Our hydrodynamics laboratory studies how fish swim, and needs a soft, air-driven robotic fish tail to hang in a flow tank.
Students wear them out and alter them, so we expect to build 10 a year.

1. Body and fin, straight: at most 240 mm long, 85 mm high and 45 mm wide. The tank's working section is 260 mm wide and 260 mm deep; the tail must not touch its walls.
2. It holds a bend of 45 degrees each way in still water, and beats at 0.3 to 1.2 Hz. At least the last 70 mm is an undriven fin that trails in the water.
3. Air comes from our controller on two switched lines, 0.4 to 1.5 bar, ending in male Luer locks (ISO 80369-7). The tail must bear 1.5 bar held. Vented, it goes limp and straightens.
4. It hangs from our carriage plate, whose underside is 110 mm above still water. The plate has three M3 clearance holes and a 3 mm dowel on an 18 mm circle: dowel downstream, holes 60, 180 and 300 degrees from it.
5. The body's top lies at least 30 mm under water. Between it and the surface, the support is at most 8 mm wide. Fresh water; no electrics below the surface.
6. Forces and moments are read in all axes. Mean thrust is near 0.07 N; we need steps of 0.01 N or finer.
7. A 15 N knock on the nose at mid-height, from the front or either side, harms nothing, including the force sensor. The mount also carries 2 N sideways at the fin's middle.
8. At most 250 g with the sensor.
9. The tail comes off with hand tools while the sensor stays on the carriage, and returns to its heading within 2 degrees either way.
10. A camera under the tank must tell the left side from the right.
11. Materials and bought parts: about €300 each, without the sensor. Our own instrument workshop builds it: one technician, no production tooling, only tools we can make ourselves.

The designer's answer:

**What the tank and the hand ask**

1. **Levers first.** I hang the body's centreline 189 mm below the carriage plate. The body's top is then 41 mm under water. A 21.6 mm high sensor leaves a lever of 167.5 mm, so the 15 N knock gives 2.5 N m at its lower face. The fin's middle is 165 mm behind the mount's axis, so 2 N there twists the mount with 0.33 N m.

**Bending without a hinge**

2. **One foil, an actuator on each face.** A chain of hinged links would bring pins, play and gaps in the water. A single actuator against a spring would bend only one way from straight. So a plastic foil is backbone, return spring and fin, and a chambered silicone actuator is bonded to each face. Air in one side bends the tail toward the other.

3. **Blocks that lengthen instead of bulging.** A smooth rubber tube swells in all directions unless it is wound with thread, which is slow handwork. I divide each 100 mm actuator into eleven hollow blocks with ten slits 12 mm deep. Walls of about 2.5 mm face the slits; the sides are 5 mm and the tops 4.5 mm. The thin walls swell, meet and push the blocks apart. Each chamber is only 2.2 mm long, so one side holds about 2.5 cm³ (11 x 2.2 x 10 x 10.5 mm) and fills quickly.

4. **Torque within the width.** Pressure acts on 10 x 10.5 mm at a mean 8.45 mm from the foil: 0.089 N m per bar. I estimate that the rubber takes about half, which leaves 0.055 N m at 1.25 bar. The foil needs 0.009 N m at full bend, and the water perhaps 0.03. Chambers 5 mm deeper would pull harder, but the pair would grow from 36.4 to 46.4 mm wide, over the limit of 45.

5. **A stop made of rubber.** The slits are 1.8 mm wide at the mouth. On the hollow side about nine of them lie along the bend: 9 x 1.8 / 18.2 = 0.89 rad, or 51 degrees. There they shut and stiffen the bend.

6. **Rubber for held pressure.** Shore 20A silicone bends more easily, but by my estimate has too little margin against ballooning at a held 1.5 bar. I take Shore 30A. Its softest batch should balloon at about 2.4 bar, a factor of 1.6.

7. **The foil.** 0.4 mm PET, 59.4 mm high, has a bending stiffness of about 890 N mm² (2,800 x 59.4 x 0.4³ / 12). At 50 degrees over 87 mm it strains 0.2% (0.2 / 100). Polypropylene would flex as well, but hardly takes glue. The foil runs 90 mm past the actuators as the bare fin.

**Holding a soft body in a stream**

8. **A thin nose with jaws.** The cuff is 10 mm thick and grips the foil above and below a 24 mm window, where the actuators begin. Its jaws flare to a 3 mm gap, so the foil doesn't kink at an edge. A milled metal cuff would need several set-ups for its curved flanks and deep slot; at €300 and ten a year, printed resin wins.

9. **Air inside the support.** Tubes strapped to both sides of a quarter-inch rod would make it 10.8 mm wide (6.35 + 2 x 2.2), over the 8 mm limit. A hollow rod of 6.35 mm with 0.5 mm wall takes both: the pair spans 4.6 mm in a 5.35 mm bore.

10. **The knock.** At the holder's foot, 92 mm above the blow, the rod sees 15 x 92 / 12.5 = 110 MPa. Annealed 316 yields near 205, so the rod gives way at about 28 N. The sensor then sees 4.7 N m.

11. **Heading by shape, not by friction.** A printed clamp's grip varies with its bore, so it shouldn't hold the yaw torque alone. A cross pin locks cuff to rod, a tang on the adapter sits in a fork in the rod's top, and a dowel locks adapter to sensor. The two clamps carry weight and bending, and take up play.

12. **The sensor.** I choose a six-axis unit of the 25 mm class: 3 N m range, 40 N m overload, and the plate's hole pattern. Thrust is read as pitching moment, because the long rod magnifies it: 0.07 x 167.5 = 11.7 N mm, in steps of 0.8.

13. **Mass above the water.** The sensor takes 63 g. A solid rod, an aluminium holder and a steel adapter would together add about 70 g and break the limit. So the rod is a tube, the holder nylon and the adapter aluminium.

14. **Hoses that don't disturb the reading.** The tubes leave the rod through a slot behind, in the holder's notch, and end in female Luer fittings that begin 39 mm behind the axis. A 24 mm plug of sealant fixes them in the rod. The controller's hoses are tied to the carriage and hang slack. A tug should pull out a barb before it tears a tube.

**Making ten a year**

- Chamber bodies: cast in tinted silicone. One mould serves both sides, since the left body is the right one turned over. Blades and cores stand along the pull and taper. The inlet is drilled.
- Base layers: cast in a flat tray, with two grooves that key the chambers.
- Foil: laser-cut rectangle.
- Cuff: resin-printed upright, so that socket and slot need no supports; socket drilled and cross hole reamed, because printed holes come out small.
- Rod: sawn from stock tube, chamfered, drilled and reamed in a jig, slots milled, edges polished for the soft tubes.
- Cross pin: turned, tapped and broached.
- Holder: printed in sintered nylon, upright for a round bore.
- Adapter: turned in two set-ups, tang milled, holes drilled and reamed.
- Bought: sensor and plug, silicone tube, Luer fittings, dowel, screws, nuts, washers, sealant.

**Assembly and service**

1. Cure each chamber body onto a wet film on its base. Bond both actuators to the roughened, primed foil, and seal their rear ends.
2. Bed the rod in the cuff with epoxy; fit the cross pin and its screw.
3. Glue the foil into the cuff.
4. Slide the holder onto the rod. Draw both tubes through on a cord, then pot them at the inlets and in the rod.
5. Dowel and screw adapter and sensor together, lower the tang into the fork, and tighten both clamps.
6. Fit the Luer fittings and the sensor's plug; look for bubbles at low pressure.

To remove the tail, part the two Luers, loosen the upper clamp and draw the tail down.

**Check against the brief**

- Size: met, 217 x 76 x 36.4 mm.
- Clear of the walls: met when held, with the fin straight: a 198 mm sweep at 50 degrees, and about 210 mm at the 54 degrees that I expect at 1.5 bar. To be tested when beating: I expect up to about 240 mm at 0.3 Hz, only some 10 mm from each wall. With less room than that, the fin must be cut; it has 15 mm to spare.
- 45 degrees each way: to be tested; I expect it at about 1.25 bar. A stiff batch of rubber needs more.
- 0.3 to 1.2 Hz: to be tested; the stroke will shrink as the rate rises.
- Undriven fin: met, 85 mm clear of the sealant.
- 1.5 bar held, and straightening when vented: to be tested.
- Luer and plate interfaces: met, by female ISO 80369-7 locks, and by three M3 threads and a 3 mm dowel hole in the sensor's top, at the plate's angles on its 18 mm circle.
- Depth and support: met, 41 mm and 6.35 mm; nothing electric is under water, and the only metal there is 316 steel, which suits fresh water.
- Forces and moments: met, read in all six axes, with thrust in steps of 0.005 N (0.8 / 167.5). The tubes' pull on the reading is to be tested.
- 15 N knock: met by calculation for the rod (110 of 205 MPa), the adapter's stem (95 of about 240 MPa) and the sensor (2.5 of 3 N m). The printed holder, at about 21 MPa, and the printed cuff are to be tested. A side knock on the jaws' rear edge would also twist the mount with 0.68 N m (15 x 45.5), twice what it is sized for. The rod's slotted parts would then pass yield (2/3 x 0.68 / 0.33 = 1.4). The brief's knock is at mid-height, where the window ends the cuff 8.5 mm behind the axis, so it twists the mount with only 0.13 N m (15 x 8.5). To bear the other as well, the rod would need a thicker wall or shorter slots.
- 2 N at the fin: to be tested. I estimate the rod's slotted parts at about two thirds of yield. The actuators push only some 0.7 N there, so the tail gives way first.
- Mass: met; I budget 194 g, and the pieces' sizes add up to about 214 g.
- Removal and heading: met, about half a degree either way (0.05 mm of play / 5.6 mm); sensor and adapter stay on the carriage, so only the tang's play in the fork counts.
- Left from right: met, deep pink and pale pink.
- Cost: not costed; materials and bought parts must be priced before release. The shared mould, stock tube, printed cuff and plain foil serve it.
- Own workshop: not shown; it must say whether it can print resin and nylon, or the prints count as bought.

Weak spots still open: the resin is only 0.9 mm thick beside the cross pin, and its stress there must be worked out; the glue lines work at every beat, and need an endurance test, for a life that the laboratory has yet to name. The bend is filmed, not fed back.

design.py (build123d, millimetres) builds the pieces and their assembly, and ends with product, the parts list, where each made piece names the folder of its shop programs. Its other words: bodies: what moves as one, the first standing still; joins: how the copies of a body hold; joints: a tree, each at 0 in the pose drawn; flexible: thin and springy; couples: gears, screws, belts and cables; cables: drawn only; order: each copy with the way it comes from, and how far; show: about six seconds of the product at work; stands: false if it is held, hung or bolted down; mounted: what a wall, door or bench holds; tube: a soft hose that may be pinched shut; in_place: wound, tied or threaded where it sits; limbs: a latch, tab or flap that bends as part of its piece; yearly: how many are made in a year; spec: the ratings, loads, sizes and flows of such a product; drives: what moves each axis; tools: tool points with their payload.

FILE: design.py
"""Soft robotic fish tail: a plastic foil between two chambered silicone actuators, hung in the water from a hollow rod.

x runs from nose to tail and z up the rod; the fish's left is -y."""
import math

from build123d import *


SIDES = LEFT, RIGHT = -1, 1

# Foil: backbone and fin in one sheet. Places along it are measured from the nose.
FOIL_THICK = 0.4
FOIL_HEIGHT = 59.4
FOIL_FRONT = 16
FOIL_FREE = 170  # from the start of the bend to the tip
FOIL_SKIN = FOIL_THICK / 2

# The beat. Foil and actuators are straight when free: only the air bends the body, and the water the fin.
BEND_START = 47
BEND_ANGLE, FIN_ANGLE = 45, 34  # in mid-beat: the body's curve, and the fin's counter-curve
BEND_LIMIT, FIN_LIMIT = 50, 37  # each way from straight
FOIL_TIP = BEND_START + FOIL_FREE
FIN_ROOT = 134

# Actuators: two equal castings. Depths are measured outward from the foil's middle.
# Chambers and bases are platinum-cure silicone of Shore 30A, shear modulus 0.30 to 0.38 MPa: Shore 20A would balloon at the highest pressure
ACTUATOR_FRONT = 27
ACTUATOR_LENGTH = 100
ACTUATOR_HEIGHT = 20
ACTUATOR_DEPTH = FOIL_SKIN + 18
ACTUATOR_REAR = ACTUATOR_FRONT + ACTUATOR_LENGTH
ACTUATOR_MIDDLE = ACTUATOR_FRONT + ACTUATOR_LENGTH / 2
ACTUATOR_EDGE = 0.8
BASE_DEPTH = FOIL_SKIN + 3
SKIRT_WIDTH, SKIRT_LIP = 1.5, 0.3  # the base blends into the foil along both its sides, against peeling
CHAMBERS = 11
CHAMBER_PITCH = 8.6
CHAMBER_XS = [ACTUATOR_MIDDLE + (k - (CHAMBERS - 1) / 2) * CHAMBER_PITCH for k in range(CHAMBERS)]
SLIT_XS = [x + CHAMBER_PITCH / 2 for x in CHAMBER_XS[:-1]]
SLIT_DEEP = 12
SLIT_ROOT, SLIT_MOUTH = 1.2, 1.8  # widths; the mouths on the hollow side just meet at the bend's limit
CHAMBER_LENGTH, CHAMBER_CORNER, CHAMBER_DRAFT = 2.2, 0.8, 0.5  # leaves 2.5 walls toward the slits, which swell
SIDE_WALL, TOP_WALL = 5, 4.5  # at the highest pressure they bulge 1 at most; the softest batch balloons at 2.4 bar
CHAMBER_HEIGHT = ACTUATOR_HEIGHT - 2 * SIDE_WALL
CHAMBER_TOP = ACTUATOR_DEPTH - TOP_WALL
END_WALL = CHAMBER_XS[0] - CHAMBER_LENGTH / 2 - ACTUATOR_FRONT
CHANNEL_WIDTH, CHANNEL_DEEP = 2, 1.5  # links the chambers along the base
RIDGE_WIDTH, RIDGE_HIGH = 1, 0.8  # keys the chamber body into its base
RIDGE_Z = (ACTUATOR_HEIGHT - SIDE_WALL) / 2
INLET_DEPTH = 7.5
INLET_D = 1.8  # grips the tube

# Silicone sealant at the actuators' ends
CONE_LENGTH = 5
CONE_DEPTH, CONE_HEIGHT = 13, 16
CONE_TIP = 2  # round the tube's centre
SEAL_THICK = 0.8
FILLET_LENGTH, FILLET_DEEP = 4, 3
SMEAR_HEIGHT, SMEAR_THICK = 52, 0.2  # the clear fillet is wiped out over the foil

# Cuff
CUFF_LENGTH = 56
CUFF_HEIGHT, CUFF_CROWN = 76, 1.5
CUFF_EDGE = 0.6
CUFF_FLANK = [(0, 0), (2, 2.1), (5, 3.2), (10, 4.2), (18, 4.8), (30, 5), (42, 4.9), (50, 4.3), (CUFF_LENGTH, 3.3)]  # x, half thickness
JAW_ROOT = 26
JAW_GAP = 3  # at the tips: the jaws flare, so that the foil doesn't kink
JAW_HOLLOW, JAW_TIP = 0.2, 1.2
SLOT_WIDTH = FOIL_THICK + 0.2
SLOT_PLAY = 0.6
WINDOW_FRONT, WINDOW_HEIGHT, WINDOW_CORNER = 19, 24, 1
DRAIN_X, DRAIN_LENGTH, DRAIN_WIDTH = 9.5, 9, 2.5
PIN_Z, PIN_HOLE, PIN_PAD, PIN_GRIP = -15, 4, 6.4, 8.4  # the reamed hole for the cross pin, below the cuff's middle
PORT_X, PORT_Z, PORT_LENGTH, PORT_WIDTH = 9.7, 25, 14, 4.6  # where the tubes come out of the flanks
REAM_STOCK = 0.1  # the cuff's cross hole is drawn as printed, before it is reamed to size
LEAD_IN = 0.4
MID = CUFF_HEIGHT / 2

# Rod: quarter-inch stainless tube, 6.35 +-0.13
ROD_X = 10.5
ROD_D = 6.35
ROD_WALL = 0.5
ROD_LENGTH = 165
ROD_FOOT = 10  # above the cuff's underside
ROD_CHAMFER = 0.3
SOCKET_BORE, SOCKET_SPARE = 6.6, 0.5  # the cuff's drilled socket, with room for any such tube and its bed of epoxy, and its depth past the rod's foot
DRILL_POINT = SOCKET_BORE / 2 / math.tan(math.radians(118 / 2))
ROD_TOP = ROD_FOOT + ROD_LENGTH
OPENING_Z, OPENING_LENGTH, OPENING_WIDTH = 161, 12, 3.2  # where the tubes enter the rod: narrow, so that the rod still carries the torque
EXIT_Z, EXIT_LENGTH, EXIT_WIDTH = MID + 26, 12, 3.2  # where they leave it
FORK_WIDTH, FORK_DEEP = 3, 5  # across the top, for the adapter's tang

# Cross pin: a dowel through cuff and rod, tapped for the screw that keeps it in
PIN_D, PIN_CHAMFER = PIN_HOLE - 0.02, 0.2
PIN_PROUD = 0.4  # past the cuff's seat, so that the screw never bears on the printed wall
PIN_LENGTH = PIN_GRIP + PIN_PROUD
PIN_HEAD_D, PIN_HEAD_HIGH = 5.5, 0.8
PIN_THREAD, PIN_PITCH, PIN_THREAD_DEEP = 2.5, 0.45, 5.5
PIN_BORE = PIN_THREAD - PIN_PITCH
PIN_KEY, PIN_KEY_DEEP = 2, 2.5

# Rod holder: two slit clamps on one column, above the water
HOLDER_FOOT = 130
HOLDER_HEIGHT = 68
HOLDER_FRONT, HOLDER_BACK, HOLDER_WIDTH, HOLDER_CORNER = 6, 13, 14, 1.5
HOLDER_BORE, HOLDER_SLIT = ROD_D + 0.15, 3  # the slit lets the widest printed bore close on the thinnest rod
WEB_THICK, WEB_SLOT = 2, FORK_WIDTH + 0.3  # across the bore: it rests on the rod's top, and the tang passes through it
NOTCH_X, NOTCH_Z, NOTCH_HEIGHT = 2, 33, 18  # it begins behind the rod's axis, so that the spine bears a knock on the cuff
GUSSET_THICK, GUSSET_TOE = 4, 6  # thin, so that the lower clamp still springs
FRONT_GUSSET, SIDE_GUSSET = (12, 46), (6, 30)  # how far each stands out, and how high it reaches
CLAMP_X, CLAMP_Z, CLAMP_HOLE = 7, (15, 53), 3.4
CLAMP_SEAT, CLAMP_GRIP = 7.6, 10.5  # the sunk seats for the washers, and the distance between them
SPARE_Z, SPARE_HOLE = 63, 2.5  # the small hole over the upper screw
HOLDER_TOP = HOLDER_FOOT + HOLDER_HEIGHT

# Six-axis force sensor of the 25 mm class, with 3 x M3 and a 3 mm dowel on an 18 circle in each face
# Its range of 3 N m is 18 N sideways at the cuff, and it survives 40 N m; the rod bends at under 5, so a knock can't ruin it.
SENSOR_D, SENSOR_HEIGHT, SENSOR_GRAMS = 25, 21.6, 63
SENSOR_PCD, SENSOR_SCREWS = 18, 3
SENSOR_THREAD, SENSOR_PITCH, SENSOR_THREAD_DEEP = 3, 0.5, 5.5
SENSOR_PILOT, SENSOR_PILOT_DEEP = 10, 1.5
DOWEL_D, DOWEL_LENGTH, DOWEL_CHAMFER = 3, 8, 0.3
DOWEL_X, DOWEL_SLIP, DOWEL_DEEP = SENSOR_PCD / 2, 0.03, 4.5
SENSOR_SEAM_Z, SENSOR_SEAM = 6, 0.4
JACK_Z, JACK_D, JACK_X = 13, 7, 17
SENSOR_CABLE, SENSOR_LEAD = 2.3, (25, 0, 5)
PLUG_STEPS = [(5, 4), (7, 5), (6, 7), (3.5, 5)]  # diameter, length: keyed nose, grip, shell, boot
PLUG_KEY = 1
PLUG_NOSE = PLUG_STEPS[0][1]
PLUG_LENGTH = sum(length for _, length in PLUG_STEPS)

# Sensor adapter
TANG_THICK, TANG_ENGAGED, TANG_SPARE = FORK_WIDTH - 0.05, 3.4, 0.4  # in the rod's fork; the stem's shoulders stay clear of the holder's web
TANG_LENGTH = TANG_ENGAGED + WEB_THICK + TANG_SPARE
STEM_LENGTH = HOLDER_TOP - ROD_TOP + TANG_ENGAGED
COLLAR_D, COLLAR_HIGH = 10, 3.5
FLANGE_THICK, FLANGE_HOLE = 4, 3.4
DOWEL_HOLE = DOWEL_D - 0.01  # an undersize reamer: the hole is open below, and only its grip holds the m6 dowel
SPIGOT_D, SPIGOT_HIGH = SENSOR_PILOT - 0.05, 1.2
ADAPTER_CHAMFER = 0.3
SENSOR_FOOT = HOLDER_TOP + COLLAR_HIGH + FLANGE_THICK

# Air tubes
TUBE_D = 2.2
TUBE_BORE = 1.2
TUBE_Y = 1.2  # side by side in the rod, where they make a quarter turn about each other
TUBE_LOOPS = {  # guide points of the loop round the nose: x, distance from the foil's plane, height over the cuff's middle
    LEFT: [(-2, INLET_DEPTH, 0), (16, 1, 20), (-5, 6, 15), (15, 9, 24), (ROD_X, TUBE_Y, 24)],
    RIGHT: [(11, INLET_DEPTH, 0), (22, 18, -1), (-21, -4, 17), (18, 14, 21), (ROD_X, TUBE_Y, 22)],
}
TURN_Z, TURN_RADIUS, TURN_ANGLE = 154.5, 11, 55  # one above the other, they bend out through the rod's opening
# The dry ends are so short that they carry their fittings themselves, above the holder's foot and clear of the water
TUBE_END, TUBE_SPREAD = 39, 6  # each end's distance behind the rod's axis, level with the opening, and from the middle plane
TUBE_DROOP, TUBE_SPLAY = 30, 12  # degrees
TUBE_RISE, TUBE_SWEEP = 13, 13  # the arch's lead at the rod and at the fitting
POTTING_LENGTH = 24  # sealant fills the rod's bore from the top of its opening down
POTTING_FOOT = OPENING_Z + OPENING_LENGTH / 2 - POTTING_LENGTH

# Female Luer fitting, ISO 80369-7 (6% taper, 4.3 at the mouth), with a 1/16 inch barb
BARB_LENGTH, BARB_SHANK, BARB_CREST, BARB_BORE = 5, 1.5, 2.1, 1
TUBE_SWELL = 0.3  # over the barb's crest, beyond the stretch over its shank
LUER_LENGTH, LUER_D, LUER_MOUTH, LUER_SOCKET, LUER_TAPER = 14, 6.5, 4.3, 8.5, 0.06
LUER_GRIP, LUER_GRIP_HIGH = 8, 4
LUER_LUGS, LUER_LUG_WIDE, LUER_LUG_HIGH = 7.8, 3.4, 1

# Drive: the pressure works on one swelling wall, at its lever from the foil. In still water the working pressure holds the mid-beat curve,
# and 1.4 bar the limit; there the other side's slits shut, so that the highest pressure adds only 4 degrees.
WORKING_BAR, HIGHEST_BAR = 1.25, 1.5
TORQUE_A_BAR = 0.1 * CHAMBER_HEIGHT * (CHAMBER_TOP - BASE_DEPTH) * (CHAMBER_TOP + BASE_DEPTH) / 2 / 1000  # N m
WORKING_SHARE, HIGHEST_SHARE = 0.5, 0.55  # the blocks' own walls take the rest
BEND_SPEED = 200

KNOCK = 15  # N on the cuff, as the tail is lowered into the tank or wiped


def facing(side, x, out, z):
    """On a flank, out from the middle plane, with z pointing away from it."""
    return Pos(x, side * out, z) * Rot(-side * 90, 0, 0)


def make_foil():
    """Backbone, return spring and fin: one rectangle of shim stock."""
    with BuildPart() as foil:
        with BuildSketch(Plane.XZ):
            with Locations((FOIL_FRONT, 0)):
                Rectangle(FOIL_TIP - FOIL_FRONT, FOIL_HEIGHT, align=(Align.MIN, Align.CENTER))
        extrude(amount=FOIL_SKIN, both=True)
    return foil.part


def air_room():
    """The eleven chambers of one actuator and the channel that links them."""
    with BuildPart(mode=Mode.PRIVATE) as chamber:
        with BuildSketch():
            RectangleRounded(CHAMBER_LENGTH, CHAMBER_HEIGHT, CHAMBER_CORNER)
        extrude(amount=CHAMBER_TOP - BASE_DEPTH, taper=CHAMBER_DRAFT)
        fillet(chamber.edges().group_by(Axis.Z)[-1], 0.75 * CHAMBER_CORNER)
    with BuildPart(mode=Mode.PRIVATE) as room:
        with Locations(*[facing(RIGHT, x, BASE_DEPTH, 0) for x in CHAMBER_XS]):
            add(chamber.part)
        with Locations((ACTUATOR_MIDDLE, BASE_DEPTH, 0)):
            Box(CHAMBER_XS[-1] - CHAMBER_XS[0], CHANNEL_DEEP, CHANNEL_WIDTH, align=(Align.CENTER, Align.MIN, Align.CENTER))
    return room.part


def ridges():
    """Two ridges under the side walls of a chamber body."""
    with BuildPart(mode=Mode.PRIVATE) as pair:
        with Locations(*[(ACTUATOR_MIDDLE, BASE_DEPTH, z) for z in (-RIDGE_Z, RIDGE_Z)]):
            Box(ACTUATOR_LENGTH, RIDGE_HIGH, RIDGE_WIDTH, align=(Align.CENTER, Align.MAX, Align.CENTER))
    return pair.part


def inlet_plane(side, z=0):
    """On the actuator's front face, at the inlet, looking aft."""
    return Plane((ACTUATOR_FRONT, side * INLET_DEPTH, z), x_dir=(0, 1, 0), z_dir=(1, 0, 0))


def chamber_casting():
    """Eleven hollow blocks on a common root. Under pressure their thin walls swell, meet in the slits and push the blocks apart."""
    root = ACTUATOR_DEPTH - SLIT_DEEP
    flank = [(SLIT_ROOT / 2, root + SLIT_ROOT / 2), (SLIT_MOUTH / 2, ACTUATOR_DEPTH)]
    with BuildSketch(mode=Mode.PRIVATE) as slit:
        with BuildLine():
            faces = Polyline(flank + [(-x, y) for x, y in reversed(flank)])
            ThreePointArc(faces @ 0, (0, root), faces @ 1)
        make_face()
    with BuildPart(mode=Mode.PRIVATE) as body:
        with Locations((ACTUATOR_MIDDLE, BASE_DEPTH, 0)):
            Box(ACTUATOR_LENGTH, ACTUATOR_DEPTH - BASE_DEPTH, ACTUATOR_HEIGHT, align=(Align.CENTER, Align.MIN, Align.CENTER))
        fillet(body.edges().filter_by(Axis.X).group_by(Axis.Y)[-1], ACTUATOR_EDGE)
        with BuildSketch():
            with Locations(*[(x, 0) for x in SLIT_XS]):
                add(slit.sketch)
        extrude(amount=ACTUATOR_HEIGHT, both=True, mode=Mode.SUBTRACT)
        add(air_room(), mode=Mode.SUBTRACT)
        add(ridges())
    return body.part


def make_chambers():
    """The right-hand chamber body; turned over, it is the left one."""
    with BuildPart() as body:
        add(chamber_casting())
        with BuildSketch(inlet_plane(RIGHT)):
            Circle(INLET_D / 2)
        extrude(amount=END_WALL + CHAMBER_LENGTH / 2, mode=Mode.SUBTRACT)
    return body.part


def make_base():
    """Closes the chambers and their channel, and is glued to the foil."""
    half, lip = ACTUATOR_HEIGHT / 2, FOIL_SKIN + SKIRT_LIP
    with BuildPart() as base:
        with BuildSketch(Plane.YZ.offset(ACTUATOR_FRONT)):
            with BuildLine():
                back = Polyline((lip + SKIRT_WIDTH, half), (BASE_DEPTH, half), (BASE_DEPTH, 0), (FOIL_SKIN, 0), (FOIL_SKIN, half + SKIRT_WIDTH), (lip, half + SKIRT_WIDTH))
                RadiusArc(back @ 1, back @ 0, -SKIRT_WIDTH)
            make_face()
            mirror(about=Plane.XZ)
        extrude(amount=ACTUATOR_LENGTH)
        add(ridges(), mode=Mode.SUBTRACT)
    return base.part


def make_inlet_cone():
    """Sealant that pots a tube into the actuator's front."""
    with BuildPart() as cone:
        for x, depth, height in ((0, CONE_DEPTH, CONE_HEIGHT), (-CONE_LENGTH, INLET_DEPTH + CONE_TIP, 2 * CONE_TIP)):
            with BuildSketch(Plane.YZ.offset(x)) as section:
                with Locations((FOIL_SKIN, 0)):
                    Rectangle(depth - FOIL_SKIN, height, align=(Align.MIN, Align.CENTER))
                fillet(section.vertices().group_by(Axis.X)[-1], 0.4 * height)
        loft()
        with BuildSketch(Plane.YZ):
            with Locations((INLET_DEPTH, 0)):
                Circle(TUBE_D / 2)
        extrude(amount=-CONE_LENGTH, mode=Mode.SUBTRACT)
    return cone.part


def rear_skin(inner, outer, corner):
    with BuildPart() as skin:
        with BuildSketch(Plane.YZ) as face:
            with Locations((inner, 0)):
                Rectangle(outer - inner, ACTUATOR_HEIGHT, align=(Align.MIN, Align.CENTER))
            if corner:
                fillet(face.vertices().group_by(Axis.X)[-1], corner)
        extrude(amount=SEAL_THICK)
    return skin.part


def make_end_seal():
    """Sealant brushed over the last chamber's end."""
    return rear_skin(BASE_DEPTH, ACTUATOR_DEPTH, ACTUATOR_EDGE)


def make_seam_seal():
    """Sealant over the base's end, where the ridges run out."""
    return rear_skin(FOIL_SKIN, BASE_DEPTH, 0)


def make_tail_fillet():
    """Sealant on the foil behind an actuator, against peeling."""
    toe, heel = (SEAL_THICK + FILLET_LENGTH, FOIL_SKIN), (SEAL_THICK, FOIL_SKIN + FILLET_DEEP)
    with BuildPart() as bead:
        with BuildSketch():
            with BuildLine():
                Polyline(heel, (SEAL_THICK, FOIL_SKIN), toe)
                RadiusArc(toe, heel, 2 * FILLET_LENGTH)
            make_face()
        extrude(amount=ACTUATOR_HEIGHT / 2, both=True)
        with BuildSketch(Plane.XZ.offset(-FOIL_SKIN)):
            with Locations((SEAL_THICK, 0)):
                Ellipse(FILLET_LENGTH, SMEAR_HEIGHT / 2)
                Rectangle(FILLET_LENGTH, SMEAR_HEIGHT, align=(Align.MIN, Align.CENTER), mode=Mode.INTERSECT)
        extrude(amount=-SMEAR_THICK)
    return bead.part


def make_cuff():
    """The streamlined nose: two pairs of jaws hold the foil, above and below a window for the actuators."""
    with BuildPart() as cuff:
        with BuildSketch() as plan:
            with BuildLine():
                flank = Spline([(x, -y) for x, y in CUFF_FLANK[:0:-1]] + CUFF_FLANK)
                Line(flank @ 0, flank @ 1)
            make_face()
            fillet(plan.vertices(), JAW_TIP)
        extrude(amount=CUFF_HEIGHT, both=True)
        with BuildSketch(Plane.XZ):
            with BuildLine():
                for way in (1, -1):
                    ThreePointArc((-1, way * (MID - CUFF_CROWN)), (CUFF_LENGTH / 2, way * MID), (CUFF_LENGTH + 1, way * (MID - CUFF_CROWN)))
                for x in (-1, CUFF_LENGTH + 1):
                    Line((x, MID - CUFF_CROWN), (x, CUFF_CROWN - MID))
            make_face()
        extrude(amount=CUFF_LENGTH, both=True, mode=Mode.INTERSECT)
        fillet([edge for edge in cuff.edges() if abs(edge.center().Z) > MID - 2 * CUFF_CROWN], CUFF_EDGE)

        # The flared gap between the jaws
        with BuildSketch():
            with BuildLine():
                lip = (CUFF_LENGTH - JAW_TIP, JAW_GAP / 2)
                jaw = SagittaArc((JAW_ROOT, SLOT_WIDTH / 2), lip, -JAW_HOLLOW)
                tip = JernArc(lip, jaw % 1, JAW_TIP, 60)
                Polyline(tip @ 1, tip @ 1 + (JAW_TIP, JAW_TIP), (CUFF_LENGTH + JAW_TIP, 0), (JAW_ROOT, 0), jaw @ 0)
            make_face()
            mirror(about=Plane.XZ)
        extrude(amount=CUFF_HEIGHT, both=True, mode=Mode.SUBTRACT)

        # Window and the slot that the foil is glued in
        with BuildSketch(Plane.XZ):
            with Locations((WINDOW_FRONT, 0)):
                RectangleRounded(CUFF_LENGTH, WINDOW_HEIGHT, WINDOW_CORNER, align=(Align.MIN, Align.CENTER))
        extrude(amount=CUFF_LENGTH, both=True, mode=Mode.SUBTRACT)
        with Locations((FOIL_FRONT, 0, 0)):
            Box(JAW_ROOT - FOIL_FRONT, SLOT_WIDTH, FOIL_HEIGHT + SLOT_PLAY, align=(Align.MIN, Align.CENTER, Align.CENTER), mode=Mode.SUBTRACT)

        # Flat seats for the heads of the cross pin and its screw
        with BuildSketch(Plane.XZ) as pad:
            with Locations((ROD_X, PIN_Z)):
                Circle(PIN_PAD / 2)
        extrude(amount=CUFF_LENGTH, both=True, mode=Mode.SUBTRACT)
        extrude(pad.sketch, PIN_GRIP / 2, both=True)

        # Socket for the rod, which drains through the underside
        with Locations((ROD_X, 0, MID)):
            CounterSinkHole(SOCKET_BORE / 2, SOCKET_BORE / 2 + LEAD_IN + CUFF_CROWN / 4, CUFF_HEIGHT - ROD_FOOT + SOCKET_SPARE, 60)
        with Locations((ROD_X, 0, ROD_FOOT - SOCKET_SPARE - MID)):
            Cone(0, SOCKET_BORE / 2, DRILL_POINT, align=(Align.CENTER, Align.CENTER, Align.MAX), mode=Mode.SUBTRACT)
        with Locations((DRAIN_X, 0, -MID)):
            Box(DRAIN_LENGTH, DRAIN_WIDTH, ROD_FOOT, align=(Align.CENTER, Align.CENTER, Align.MIN), mode=Mode.SUBTRACT)

        # Cross hole, and the ports that the tubes leave by
        with BuildSketch(Plane.XZ):
            with Locations((ROD_X, PIN_Z)):
                Circle((PIN_HOLE - REAM_STOCK) / 2)
            with Locations((PORT_X, PORT_Z)):
                SlotOverall(PORT_LENGTH, PORT_WIDTH, rotation=90)
        extrude(amount=CUFF_LENGTH, both=True, mode=Mode.SUBTRACT)
    return cuff.part


def make_rod():
    """Carries the cuff, and hides both air tubes from the flow."""
    with BuildPart() as rod:
        with BuildSketch():
            Circle(ROD_D / 2)
            Circle(ROD_D / 2 - ROD_WALL, mode=Mode.SUBTRACT)
        extrude(amount=ROD_LENGTH)
        chamfer(rod.edges().filter_by(GeomType.CIRCLE).group_by(SortBy.RADIUS)[-1], ROD_CHAMFER)
        with BuildSketch(Plane.XZ):
            with Locations((0, MID + PIN_Z - ROD_FOOT)):
                Circle(PIN_HOLE / 2)
            with Locations((0, EXIT_Z - ROD_FOOT)):
                SlotOverall(EXIT_LENGTH, EXIT_WIDTH, rotation=90)
            with Locations((0, ROD_LENGTH)):
                SlotOverall(2 * FORK_DEEP, FORK_WIDTH, rotation=90)
        extrude(amount=ROD_D, both=True, mode=Mode.SUBTRACT)
        with BuildSketch(Plane.YZ):
            with Locations((0, OPENING_Z - ROD_FOOT)):
                SlotOverall(OPENING_LENGTH, OPENING_WIDTH, rotation=90)
        extrude(amount=ROD_D, mode=Mode.SUBTRACT)
    return rod.part


def make_cross_pin():
    """Carries the tail's torque from cuff to rod. Its screw seats on its end, and so crushes neither; z = 0 is under the head."""
    with BuildPart() as pin:
        with BuildSketch(Plane.XZ) as profile:
            Rectangle(PIN_HEAD_D / 2, PIN_HEAD_HIGH, align=Align.MIN)
            Rectangle(PIN_D / 2, PIN_LENGTH, align=(Align.MIN, Align.MAX))
            chamfer([v for v in profile.vertices() if v.X > 1 and abs(v.Y) > 0.1], PIN_CHAMFER)
        revolve(axis=Axis.Z)
        Hole(PIN_BORE / 2)
        with BuildSketch(Plane.XY.offset(-PIN_LENGTH)):
            Circle(PIN_THREAD / 2)
        extrude(amount=PIN_THREAD_DEEP, mode=Mode.SUBTRACT)
        with BuildSketch(Plane.XY.offset(PIN_HEAD_HIGH)):
            RegularPolygon(PIN_KEY / 2, 6, major_radius=False)
        extrude(amount=-PIN_KEY_DEEP, mode=Mode.SUBTRACT)
    return pin.part


def gusset(wall, reach, high):
    """The outline of a rib on the holder's foot, standing out from a wall at that distance from the rod's axis."""
    with BuildSketch(mode=Mode.PRIVATE) as outline:
        Polygon((wall - LEAD_IN, 0), (wall + reach, 0), (wall + reach, GUSSET_TOE), (wall, high), (wall - LEAD_IN, high), align=None)
    return outline.sketch


def make_holder():
    """The lower clamp grips the rod, the upper one the adapter's stem; the tubes pass through the notch between them."""
    with BuildPart() as holder:
        with BuildSketch():
            with Locations((-HOLDER_FRONT, 0)):
                RectangleRounded(HOLDER_FRONT + HOLDER_BACK, HOLDER_WIDTH, HOLDER_CORNER, align=(Align.MIN, Align.CENTER))
            Circle(HOLDER_BORE / 2, mode=Mode.SUBTRACT)
        extrude(amount=HOLDER_HEIGHT)
        chamfer([edge for edge in holder.edges() if not edge.geom_type == GeomType.LINE or abs(edge.tangent_at().Z) < 0.5], LEAD_IN)
        with BuildSketch(Plane.XZ.rotated((0, 0, 180))):
            add(gusset(HOLDER_FRONT, *FRONT_GUSSET))
        extrude(amount=GUSSET_THICK / 2, both=True)
        with BuildSketch(Plane.YZ):
            add(gusset(HOLDER_WIDTH / 2, *SIDE_GUSSET))
            mirror(about=Plane.YZ)
        extrude(amount=GUSSET_THICK / 2, both=True)
        with BuildSketch(Plane.XY.offset(ROD_TOP - HOLDER_FOOT)):
            Circle(HOLDER_BORE / 2)
            Rectangle(WEB_SLOT, HOLDER_BORE, mode=Mode.SUBTRACT)
        extrude(amount=WEB_THICK)
        Box(HOLDER_BACK, HOLDER_SLIT, HOLDER_HEIGHT, align=(Align.MIN, Align.CENTER, Align.MIN), mode=Mode.SUBTRACT)
        with BuildSketch(Plane.XZ):
            with Locations((NOTCH_X, NOTCH_Z)):
                RectangleRounded(2 * HOLDER_BACK, NOTCH_HEIGHT, HOLDER_CORNER, align=(Align.MIN, Align.CENTER))
            with Locations(*[(CLAMP_X, z) for z in CLAMP_Z]):
                Circle(CLAMP_HOLE / 2)
            with Locations((CLAMP_X, SPARE_Z)):
                Circle(SPARE_HOLE / 2)
        extrude(amount=HOLDER_WIDTH, both=True, mode=Mode.SUBTRACT)
        with Locations(*[facing(side, CLAMP_X, CLAMP_GRIP / 2, z) for side in SIDES for z in CLAMP_Z]):
            Cylinder(CLAMP_SEAT / 2, HOLDER_WIDTH, align=(Align.CENTER, Align.CENTER, Align.MIN), mode=Mode.SUBTRACT)
    return holder.part


def sensor_holes():
    return [(Rot(0, 0, 180 + 360 * k / SENSOR_SCREWS) * Pos(SENSOR_PCD / 2, 0)).position for k in range(SENSOR_SCREWS)]


def make_adapter():
    """Joins the holder to the force sensor, and clocks the rod to it by tang and dowel; z = 0 is the collar's face."""
    top = COLLAR_HIGH + FLANGE_THICK
    with BuildPart() as adapter:
        with BuildSketch(Plane.XZ) as profile:
            steps = ((ROD_D, -STEM_LENGTH, 0), (COLLAR_D, 0, COLLAR_HIGH), (SENSOR_D, COLLAR_HIGH, top), (SPIGOT_D, top, top + SPIGOT_HIGH))
            for d, low, high in steps:
                with Locations((0, low)):
                    Rectangle(d / 2, high - low, align=Align.MIN)
            ends = [v for v in profile.vertices() if v.X > SENSOR_D / 2 - 0.1 or v.X > 0.1 and not -1 < v.Y < top + 0.1]
            chamfer(ends, ADAPTER_CHAMFER)
        revolve(axis=Axis.Z)
        with Locations(*[hole + (0, 0, top) for hole in sensor_holes()]):
            Hole(FLANGE_HOLE / 2, FLANGE_THICK)
        with Locations((DOWEL_X, 0, top)):
            Hole(DOWEL_HOLE / 2, FLANGE_THICK)

        # The tang, with its lead-in
        flat, tip = TANG_THICK / 2, -STEM_LENGTH
        with BuildSketch(Plane.XZ):
            Polygon((flat - ADAPTER_CHAMFER, tip), (ROD_D, tip), (ROD_D, tip + TANG_LENGTH), (flat, tip + TANG_LENGTH), (flat, tip + ADAPTER_CHAMFER), align=None)
            mirror(about=Plane.YZ)
        extrude(amount=ROD_D, both=True, mode=Mode.SUBTRACT)
    return adapter.part


PLUG_SEAT = Pos(JACK_X - PLUG_NOSE, 0, JACK_Z) * Rot(0, 90, 0)


def make_sensor_plug():
    """Ends the amplifier's lead; z = 0 is its nose."""
    with BuildPart(mode=Mode.PRIVATE) as plug:
        z = 0
        for d, length in PLUG_STEPS:
            with BuildSketch(Plane.XY.offset(z)):
                Circle(d / 2)
            extrude(amount=length)
            z += length
        with Locations((-PLUG_STEPS[0][0] / 2, 0)):
            Box(PLUG_KEY, PLUG_KEY, PLUG_NOSE, align=(Align.CENTER, Align.CENTER, Align.MIN))
    return plug.part


def make_force_sensor():
    with BuildPart() as sensor:
        with BuildSketch(Plane.XZ) as profile:
            Rectangle(SENSOR_D / 2, SENSOR_HEIGHT, align=Align.MIN)
            Rectangle(SENSOR_PILOT / 2, SENSOR_PILOT_DEEP, align=Align.MIN, mode=Mode.SUBTRACT)
            chamfer([v for v in profile.vertices() if v.X > 1 and not 0.1 < v.Y < SENSOR_HEIGHT - 0.1], ADAPTER_CHAMFER)
            with Locations((SENSOR_D / 2, SENSOR_SEAM_Z)):
                Rectangle(2 * SENSOR_SEAM, SENSOR_SEAM, mode=Mode.SUBTRACT)
        revolve(axis=Axis.Z)
        with BuildSketch(Plane.YZ):
            with Locations((0, JACK_Z)):
                Circle(JACK_D / 2)
        extrude(amount=JACK_X)
        add(PLUG_SEAT * make_sensor_plug(), mode=Mode.SUBTRACT)
        with Locations(*[hole + (0, 0, z) for hole in sensor_holes() for z in (0, SENSOR_HEIGHT)]):
            Cylinder(SENSOR_THREAD / 2, 2 * SENSOR_THREAD_DEEP, mode=Mode.SUBTRACT)
        with Locations(*[(DOWEL_X, 0, z) for z in (0, SENSOR_HEIGHT)]):
            Cylinder((DOWEL_D + DOWEL_SLIP) / 2, 2 * DOWEL_DEEP, mode=Mode.SUBTRACT)
    return sensor.part


def luer_place(side):
    """At the barb's tip, inside the tube's dry end; z points out of the tube."""
    return Pos(ROD_X + TUBE_END, side * TUBE_SPREAD, OPENING_Z) * Rot(0, 0, side * TUBE_SPLAY) * Rot(0, 90 + TUBE_DROOP, 0)


def in_turn(side, angle):
    """A tube's centre, so many degrees into the bend that takes it out of the rod."""
    return (Pos(ROD_X + TURN_RADIUS, 0, TURN_Z) * Rot(0, angle, 0) * Pos(side * TUBE_Y - TURN_RADIUS, 0)).position


def air_tube(side):
    """From the first chamber round the nose, up the rod and out of the holder."""
    luer = Plane(luer_place(side))
    inlet = inlet_plane(side, MID)
    foot = EXIT_Z + EXIT_LENGTH / 2
    quarter_turn = ((0, 1), (0, 1), (1, 1), (1, 0), (1, 0))
    rise = [(ROD_X + side * TUBE_Y * x, side * TUBE_Y * y, foot + (POTTING_FOOT - foot) * k / 4) for k, (x, y) in enumerate(quarter_turn)]
    with BuildPart() as tube:
        with BuildLine() as path:
            potted = Line(inlet.offset(END_WALL).origin, inlet.offset(-CONE_LENGTH).origin)
            Bezier(potted @ 1, *[(x, side * y, MID + z) for x, y, z in TUBE_LOOPS[side]], rise[0])
            Bezier(*rise)
            Line(rise[-1], in_turn(side, 0))
            turn = ThreePointArc(*[in_turn(side, angle) for angle in (0, TURN_ANGLE / 2, TURN_ANGLE)])
            Bezier(turn @ 1, turn @ 1 + (turn % 1) * (TUBE_RISE - side * TUBE_D), luer.offset(-TUBE_SWEEP).origin, luer.origin)
            Line(luer.origin, luer.offset(BARB_LENGTH).origin)
        with BuildSketch(inlet.offset(END_WALL)):
            Circle(TUBE_D / 2)
            Circle(TUBE_BORE / 2, mode=Mode.SUBTRACT)
        sweep(path=path.wire())
        stretch = BARB_SHANK - TUBE_BORE
        for d, mode in ((TUBE_D, Mode.ADD), (TUBE_BORE, Mode.SUBTRACT)):
            with BuildSketch(Plane(luer.origin, x_dir=luer.x_dir, z_dir=-luer.y_dir)):
                core, shank, swell = (d - TUBE_SWELL) / 2, (d + stretch) / 2, (d + stretch + TUBE_SWELL) / 2
                Polygon((core, -1), (shank, 0), (swell, BARB_LENGTH / 2), (shank, BARB_LENGTH / 2 + 1), (shank, BARB_LENGTH), (core, BARB_LENGTH), align=None)
            revolve(axis=Axis(luer.origin, luer.z_dir), mode=mode)
    return tube.part


def make_left_tube():
    return air_tube(LEFT)


def make_right_tube():
    return air_tube(RIGHT)


def make_tube_potting():
    """Sealant round both tubes in the rod's bore and opening; the origin is on the rod's axis.

    It keeps them off the steel's edge and is too large to come out of the opening: a tug pulls a fitting's barb out, and goes no further.
    """
    with BuildPart() as potting:
        with BuildSketch(Plane.YZ):
            SlotOverall(OPENING_LENGTH, OPENING_WIDTH, rotation=90)
        extrude(amount=ROD_D)
        Cylinder(ROD_D / 2, OPENING_LENGTH + 1, rotation=(0, 0, 180), mode=Mode.INTERSECT)
        with BuildSketch(Plane.XY.offset(POTTING_FOOT - OPENING_Z)):
            Circle(ROD_D / 2 - ROD_WALL)
        extrude(amount=POTTING_LENGTH)
        with BuildSketch(Plane.XY.offset(TURN_Z - OPENING_Z)) as tubes:
            with Locations(*[(side * TUBE_Y, 0) for side in SIDES]):
                Circle(TUBE_D / 2)
        revolve(axis=Axis((TURN_RADIUS, 0, TURN_Z - OPENING_Z), (0, 1, 0)), revolution_arc=90, mode=Mode.SUBTRACT)
        extrude(tubes.sketch, POTTING_FOOT - TURN_Z, mode=Mode.SUBTRACT)
    return potting.part


def make_luer():
    mouth = BARB_LENGTH + LUER_LENGTH
    with BuildPart() as luer:
        with BuildSketch(Plane.XZ):
            Polygon((0, 0), (BARB_SHANK / 2, 0), (BARB_CREST / 2, BARB_LENGTH / 2), (BARB_SHANK / 2, BARB_LENGTH / 2), (BARB_SHANK / 2, BARB_LENGTH), (LUER_D / 2, BARB_LENGTH), (LUER_D / 2, mouth), (0, mouth), align=None)
        revolve(axis=Axis.Z)
        with BuildSketch(Plane.XY.offset(BARB_LENGTH)):
            RegularPolygon(LUER_GRIP / 2, 6, major_radius=False)
        extrude(amount=LUER_GRIP_HIGH)
        with BuildSketch(Plane.XY.offset(mouth)):
            Circle(LUER_LUGS / 2)
            Rectangle(LUER_LUGS, LUER_LUG_WIDE, mode=Mode.INTERSECT)
        extrude(amount=-LUER_LUG_HIGH)
        with Locations((0, 0, mouth - LUER_SOCKET / 2)):
            Cone((LUER_MOUTH - LUER_TAPER * LUER_SOCKET) / 2, LUER_MOUTH / 2, LUER_SOCKET, mode=Mode.SUBTRACT)
        Hole(BARB_BORE / 2)
    return luer.part


# Standard fasteners: thread, length, head diameter, head height, key; thread, across flats, hexagon's height, collar, height; bore, outside, thickness
CROSS_SCREW = (PIN_THREAD, 4, 4.7, 1.4, 1.5)
CLAMP_SCREW, CLAMP_NUT, CLAMP_WASHER = (3, 16, 5.5, 3, 2.5), (3, 5.5, 2.4, 5.2, 4), (3.2, 7, 0.5)
SENSOR_SCREW = (SENSOR_THREAD, 8, 5.5, 3, 2.5)


def socket_screw(d, length, head, high, key, rounding):
    with BuildPart() as screw:
        Cylinder(head / 2, high, align=(Align.CENTER, Align.CENTER, Align.MIN))
        fillet(screw.edges().sort_by(Axis.Z)[-1], rounding * high)
        Cylinder(d / 2, length, align=(Align.CENTER, Align.CENTER, Align.MAX))
        with BuildSketch(Plane.XY.offset(high)):
            RegularPolygon(key / 2, 6, major_radius=False)
        extrude(amount=-0.55 * high, mode=Mode.SUBTRACT)
    return screw.part


def make_cross_screw():
    return socket_screw(*CROSS_SCREW, 0.85)


def make_clamp_screw():
    return socket_screw(*CLAMP_SCREW, 0.1)


def make_clamp_nut():
    d, flats, hexagon_high, collar, high = CLAMP_NUT
    with BuildPart() as nut:
        with BuildSketch():
            RegularPolygon(flats / 2, 6, major_radius=False)
        extrude(amount=hexagon_high)
        Cylinder(collar / 2, high, align=(Align.CENTER, Align.CENTER, Align.MIN))
        fillet(nut.edges().sort_by(Axis.Z)[-1], 0.1 * high)
        Hole(d / 2)
    return nut.part


def make_clamp_washer():
    bore, outside, thick = CLAMP_WASHER
    with BuildPart() as washer:
        Cylinder(outside / 2, thick, align=(Align.CENTER, Align.CENTER, Align.MIN))
        Hole(bore / 2)
    return washer.part


def make_sensor_screw():
    return socket_screw(*SENSOR_SCREW, 0.1)


def make_dowel():
    with BuildPart() as dowel:
        Cylinder(DOWEL_D / 2, DOWEL_LENGTH, align=(Align.CENTER, Align.CENTER, Align.MIN))
        chamfer(dowel.edges().filter_by(GeomType.CIRCLE), DOWEL_CHAMFER)
    return dowel.part

TAIL = Pos(0, 0, MID)
FLANKS = {side: TAIL * Rot(180 * (side == LEFT), 0, 0) for side in SIDES}
SENSOR = Pos(ROD_X, 0, SENSOR_FOOT)
LEAD_START = (SENSOR * PLUG_SEAT * Pos(0, 0, PLUG_LENGTH)).position
LEAD_END = LEAD_START + SENSOR_LEAD

if __name__ == "__main__":
    chambers, base = make_chambers(), make_base()
    cone, end_seal, seam_seal, tail_fillet = make_inlet_cone(), make_end_seal(), make_seam_seal(), make_tail_fillet()
    luer, clamp_screw, clamp_nut, washer, sensor_screw = make_luer(), make_clamp_screw(), make_clamp_nut(), make_clamp_washer(), make_sensor_screw()
    fronts, rears = ([FLANKS[side] * Pos(x, 0) for side in SIDES] for x in (ACTUATOR_FRONT, ACTUATOR_REAR))
    clamps = [(side, HOLDER_FOOT + z) for side, z in zip(SIDES, CLAMP_Z)]  # the side of each screw's head, and its height
    clamp_x, clamp_out = ROD_X + CLAMP_X, CLAMP_GRIP / 2 + CLAMP_WASHER[2]
    assembly = Compound(children=[
        TAIL * make_cuff(),  # Cuff-1
        TAIL * make_foil(),  # Foil-1
        FLANKS[LEFT] * chambers,  # Left chambers-1
        FLANKS[RIGHT] * chambers,  # Right chambers-1
        FLANKS[LEFT] * base,  # Left base-1
        FLANKS[RIGHT] * base,  # Right base-1
        *[place * cone for place in fronts],  # Inlet cone
        *[place * end_seal for place in rears],  # End seal
        *[place * seam_seal for place in rears],  # Seam seal
        *[place * tail_fillet for place in rears],  # Tail fillet
        Pos(ROD_X, 0, ROD_FOOT) * make_rod(),  # Rod-1
        facing(RIGHT, ROD_X, PIN_GRIP / 2, MID + PIN_Z) * make_cross_pin(),  # Cross pin-1
        facing(LEFT, ROD_X, PIN_GRIP / 2 + PIN_PROUD, MID + PIN_Z) * make_cross_screw(),  # Cross screw-1
        Location() * make_left_tube(),  # Left tube-1
        Location() * make_right_tube(),  # Right tube-1
        Pos(ROD_X, 0, OPENING_Z) * make_tube_potting(),  # Tube potting-1
        *[luer_place(side) * luer for side in SIDES],  # Luer fitting
        Pos(ROD_X, 0, HOLDER_FOOT) * make_holder(),  # Holder-1
        *[facing(side, clamp_x, CLAMP_GRIP / 2, z) * washer for side in SIDES for _, z in clamps],  # Clamp washer
        *[facing(side, clamp_x, clamp_out, z) * clamp_screw for side, z in clamps],  # Clamp screw
        *[facing(-side, clamp_x, clamp_out, z) * clamp_nut for side, z in clamps],  # Clamp nut
        Pos(ROD_X, 0, HOLDER_TOP) * make_adapter(),  # Adapter-1
        Pos(ROD_X + DOWEL_X, 0, HOLDER_TOP + COLLAR_HIGH) * make_dowel(),  # Dowel-1
        *[Pos(hole + (ROD_X, 0, HOLDER_TOP + COLLAR_HIGH)) * Rot(180, 0, 0) * sensor_screw for hole in sensor_holes()],  # Sensor screw
        SENSOR * make_force_sensor(),  # Force sensor-1
        SENSOR * PLUG_SEAT * make_sensor_plug(),  # Sensor plug-1
    ])


def flexing(name, body, layer):
    return {"name": name, "type": "hinge", "on": "frame", "moves": body, "at": [ACTUATOR_MIDDLE, 0, MID], "axis": [0, 0, 1],
            "range": [-BEND_LIMIT, BEND_LIMIT], "flexes": layer}


def sealant(what, finish):
    """Dispensed from the tube, and cured where it lies."""
    return {"bought": f"RTV silicone adhesive sealant, {what}", "material": "silicone", "finish": finish}


DEEP_PINK, PALE_PINK, MILKY_PINK, CREAM = "#ee0a64 rubber", "#f892d8 rubber", "#f6cfdc rubber", "#e2ead0"
NAMES = ((1, "Left", "left", LEFT), (2, "Right", "right", RIGHT))

product = {
    "name": "Soft robotic fish tail",
    "yearly": 10,
    "pieces": {
        "Foil": {"folder": "foil", "material": "PET", "finish": f"{CREAM} plastic", "flexible": True},
        "Left chambers": {"folder": "chambers", "material": "silicone", "finish": DEEP_PINK},
        "Right chambers": {"folder": "chambers", "material": "silicone", "finish": PALE_PINK},
        "Left base": {"folder": "base", "material": "silicone", "finish": DEEP_PINK},
        "Right base": {"folder": "base", "material": "silicone", "finish": PALE_PINK},
        "Cuff": {"folder": "cuff", "material": "resin", "finish": "#dfe2e8 plastic"},
        "Rod": {"folder": "rod", "material": "stainless steel 316", "finish": "stainless steel"},
        "Cross pin": {"folder": "cross_pin", "material": "stainless steel 316", "finish": "stainless steel"},
        "Holder": {"folder": "holder", "material": "PA12", "finish": "white plastic"},
        "Adapter": {"folder": "adapter", "material": "aluminium 6061-T6", "finish": "aluminium"},
        "Inlet cone": sealant("potted", "#eee0e0 rubber"),
        "End seal": sealant("brushed", MILKY_PINK),
        "Seam seal": sealant("bead", MILKY_PINK),
        "Tail fillet": sealant("fillet", f"{CREAM} rubber"),
        "Tube potting": sealant("two-part, plug", "#eee0e0 rubber"),  # it cures in depth, without air
        "Left tube": {"bought": "silicone tube 2.2 x 1.2, Shore 60A, 200 long", "material": "silicone", "finish": "#f4f4f0 plastic", "tube": TUBE_D},
        "Right tube": {"bought": "silicone tube 2.2 x 1.2, Shore 60A, 200 long", "material": "silicone", "finish": "#f4f4f0 plastic", "tube": TUBE_D},
        "Luer fitting": {"bought": "female Luer lock to 1/16 inch barb", "material": "PP", "finish": "white plastic", "grams": 0.4},
        "Force sensor": {"bought": "six-axis force and torque sensor 25 mm, 125 N, 3 N m, overload 40 N m, 5 V", "material": "stainless steel 304", "finish": "stainless steel", "grams": SENSOR_GRAMS,
                         "threads": [{"male": False, "d": SENSOR_THREAD, "pitch": SENSOR_PITCH, "from": [hole.X, hole.Y, z], "to": [hole.X, hole.Y, z + way * SENSOR_THREAD_DEEP]}
                                     for hole in sensor_holes() for z, way in ((0, 1), (SENSOR_HEIGHT, -1))]},
        "Sensor plug": {"bought": "miniature circular cable plug, 12 pins, keyed, 30 V 1 A", "finish": "nickel", "grams": 3},
        "Dowel": {"bought": "ISO2338 3x8", "material": "stainless steel 304", "finish": "stainless steel"},
        # The tail shakes its screws: the small ones go in with threadlocker, and the clamps have lock nuts, drawn to 0.2 N m over the ring's drag
        "Cross screw": {"bought": "ISO7380 M2.5x4", "material": "stainless steel 316", "finish": "stainless steel"},
        "Sensor screw": {"bought": "ISO4762 M3x8", "material": "stainless steel 304", "finish": "stainless steel"},
        "Clamp screw": {"bought": "ISO4762 M3x16", "material": "stainless steel 304", "finish": "stainless steel"},
        "Clamp nut": {"bought": "ISO10511 M3", "material": "stainless steel 304", "finish": "stainless steel"},
        "Clamp washer": {"bought": "ISO7089 M3", "material": "stainless steel 304", "finish": "stainless steel"},
    },
    "bodies": {
        "frame": ["Force sensor-1", "Rod-1", "Cuff-1"],
        "backbone": ["Foil-1", "Tail fillet-1", "Tail fillet-2"],
        **{f"{name} base": [f"{Name} base-1", f"Seam seal-{k}"] for k, Name, name, _ in NAMES},
        **{f"{name} actuator": [f"{Name} chambers-1", f"End seal-{k}"] for k, Name, name, _ in NAMES},
    },
    # Silicone is bonded with silicone: RTV adhesive on the roughened, primed foil and round the tubes. The rod is bedded in epoxy.
    # The chambers aren't glued, but cured onto a wet film of their own rubber
    "joins": [
        ["Foil-1", "Cuff-1", "glue"],
        ["Rod-1", "Cuff-1", "glue"],
        ["Tube potting-1", "Rod-1", "glue"],
        ["Dowel-1", "Adapter-1", "press"],
        ["Holder-1", "Rod-1", "clamp"],
        ["Holder-1", "Adapter-1", "clamp"],
        ["Sensor plug-1", "Force sensor-1", "press"],  # it is held by its own push-pull latch
        *[join for k, Name, _, _ in NAMES for join in (
            [f"{Name} chambers-1", f"{Name} base-1", "glue"],
            [f"{Name} base-1", "Foil-1", "glue"],
            [f"Inlet cone-{k}", f"{Name} chambers-1", "glue"],
            [f"Inlet cone-{k}", f"{Name} base-1", "glue"],
            [f"Inlet cone-{k}", f"{Name} tube-1", "glue"],
            ["Tube potting-1", f"{Name} tube-1", "glue"],
            [f"End seal-{k}", f"{Name} chambers-1", "glue"],
            [f"Seam seal-{k}", f"{Name} base-1", "glue"],
            [f"Tail fillet-{k}", "Foil-1", "glue"],
            [f"{Name} tube-1", f"{Name} chambers-1", "press"],
            [f"Luer fitting-{k}", f"{Name} tube-1", "press"],
        )],
    ],
    "joints": [
        flexing("bend", "backbone", "Foil-1"),
        *[flexing(f"{name} base bend", f"{name} base", f"{Name} base-1") for _, Name, name, _ in NAMES],
        *[flexing(f"{name} actuator bend", f"{name} actuator", f"{Name} chambers-1") for _, Name, name, _ in NAMES],
    ],
    # No gearing: bonded face to face, the layers bend as one
    "couples": [
        *[{"follows": f"{name} base bend", "drive": "bend", "ratio": 1, "between": [f"{Name} base-1", "Foil-1"]} for _, Name, name, _ in NAMES],
        *[{"follows": f"{name} actuator bend", "drive": f"{name} base bend", "ratio": 1, "between": [f"{Name} chambers-1", f"{Name} base-1"]} for _, Name, name, _ in NAMES],
    ],
    # The bare fin has no drive: the water bends it along its whole length, not at its root, and it lags behind the body
    "limbs": [{"name": "fin", "of": "Foil-1", "box": [[FIN_ROOT, -FOIL_THICK, -MID], [FOIL_TIP + 1, FOIL_THICK, MID]], "at": [FIN_ROOT, 0, MID], "axis": [0, 0, 1], "range": [-FIN_LIMIT, FIN_LIMIT]}],
    "drives": [{"joint": f"{name} actuator bend", "by": [f"Inlet cone-{k}", f"{Name} chambers-1"], "rated": round(WORKING_BAR * TORQUE_A_BAR * WORKING_SHARE, 3), "peak": round(HIGHEST_BAR * TORQUE_A_BAR * HIGHEST_SHARE, 3),
                "speed": BEND_SPEED, "brake": False} for k, Name, name, _ in NAMES],
    "tools": [{"on": "Foil-1", "at": [FOIL_TIP, 0, MID], "payload_kg": 0}],
    # Supplies. Regulator, valves and their board stand away from the tank as a controller of their own, and are left out
    #   Air, 0.4 to 1.5 bar from its regulator: one 3/2 solenoid valve a side, then Luer fitting, tube and actuator.
    #   A relief valve behind the regulator opens at 1.6 bar, two thirds of what balloons the softest batch
    #   Pressure and valve timing set the stroke, and the foil straightens the vented tail; the bend is filmed, not fed back.
    #   The valves' hoses are tied to the carriage and leave the soft tubes slack, so that these hardly load the sensor
    #   The valves must vent when dead, so that a stop button in their 24 V supply lets the tail go limp
    #   5 V, 0.1 A from the force sensor's amplifier feeds its strain gauges through the lead and its plug, which return the six signals.
    "cables": [{"d": SENSOR_CABLE, "finish": "black rubber", "through": [["frame", list(end), [1, 0, 0]] for end in (LEAD_START, LEAD_END)]}],
    "order": [
        {"group": "body", "steps": [
            {"put": ["Foil-1"]},
            *[step for k, Name, name, side in NAMES for step in (
                {"group": f"{name} actuator", "steps": [{"put": [f"{Name} base-1"]}, {"put": [f"{Name} chambers-1"], "from": [0, side, 0], "travel": 50}]},
                {"put": [f"@{name} actuator"], "from": [0, side, 0], "travel": 50},
            )],
            *[{"put": [f"{bead}-1", f"{bead}-2"], "in_place": "poured"} for bead in ("Seam seal", "End seal", "Tail fillet")],
        ]},
        {"put": ["Cuff-1"]},
        {"put": ["Rod-1"], "from": [0, 0, 1], "travel": 70},
        {"put": ["Cross pin-1"], "from": [0, 1, 0], "travel": 12},
        {"put": ["Cross screw-1"], "from": [0, -1, 0], "travel": 8},
        {"put": ["@body"], "from": [1, 0, 0], "travel": 45},
        {"put": ["Holder-1"], "from": [0, 0, 1], "travel": 70},
        # Each tube is drawn in on a cord, wet with alcohol, while the rod's top is still open
        {"put": ["Left tube-1"], "in_place": "threaded"},
        {"put": ["Right tube-1"], "in_place": "threaded"},
        {"put": ["Inlet cone-1", "Inlet cone-2", "Tube potting-1"], "in_place": "poured"},
        {"group": "mount", "steps": [
            {"put": ["Adapter-1"]},
            {"put": ["Dowel-1"], "from": [0, 0, 1], "travel": 10},
            {"put": ["Force sensor-1"], "from": [0, 0, 1], "travel": 10},
            {"put": [f"Sensor screw-{k + 1}" for k in range(SENSOR_SCREWS)], "from": [0, 0, -1], "travel": 10},
        ]},
        {"put": ["@mount"], "from": [0, 0, 1], "travel": 90},
        *[step for k, side, head_washer, nut_washer in ((1, LEFT, 1, 3), (2, RIGHT, 4, 2)) for step in (
            {"put": [f"Clamp washer-{head_washer}"], "from": [0, side, 0], "travel": 5},
            {"put": [f"Clamp screw-{k}"], "from": [0, side, 0], "travel": 20},
            {"put": [f"Clamp washer-{nut_washer}"], "from": [0, -side, 0], "travel": 12},
            {"put": [f"Clamp nut-{k}"], "from": [0, -side, 0], "travel": 12},
        )],
        *[{"put": [f"Luer fitting-{k}"], "from": list(Plane(luer_place(side)).z_dir), "travel": 10} for k, _, _, side in NAMES],
        {"put": ["Sensor plug-1"], "from": [1, 0, 0], "travel": 10},
    ],
    "show": [
        {"move": {"bend": BEND_ANGLE, "fin": -FIN_ANGLE}, "seconds": 0.45},
        *[{"move": {"bend": side * BEND_ANGLE, "fin": -side * FIN_ANGLE}, "seconds": 0.9} for side in (LEFT, RIGHT, LEFT, RIGHT, LEFT)],
        {"move": {"bend": 0, "fin": 0}, "seconds": 0.45},
    ],
    "spec": {
        "grams": 131 + SENSOR_GRAMS,
        "loads": [
            {"on": "Cuff-1", "newtons": 2, "way": [0, 1, 0], "at": [(FIN_ROOT + FOIL_TIP) / 2, 0, MID]},  # the water's side force on the fin in the hardest stroke, as the cuff takes it
            *[{"on": "Cuff-1", "newtons": KNOCK, "way": way, "at": [ROD_X, 0, MID]} for way in ([1, 0, 0], [0, 1, 0])],
            *[{"in": f"{Name} chambers-1", "bar": HIGHEST_BAR} for _, Name, _, _ in NAMES],
        ],
        "flows": [{"of": "air", "bar": HIGHEST_BAR, "bore": BARB_BORE, "in": list((luer_place(side) * Pos(0, 0, BARB_LENGTH + LUER_LENGTH - 1)).position),
                   "out": [CHAMBER_XS[-1], side * INLET_DEPTH, MID]} for side in SIDES],
    },
    # The tank's carriage holds the sensor by its upper face
    "stands": False,
    "mounted": ["Force sensor-1"],
}
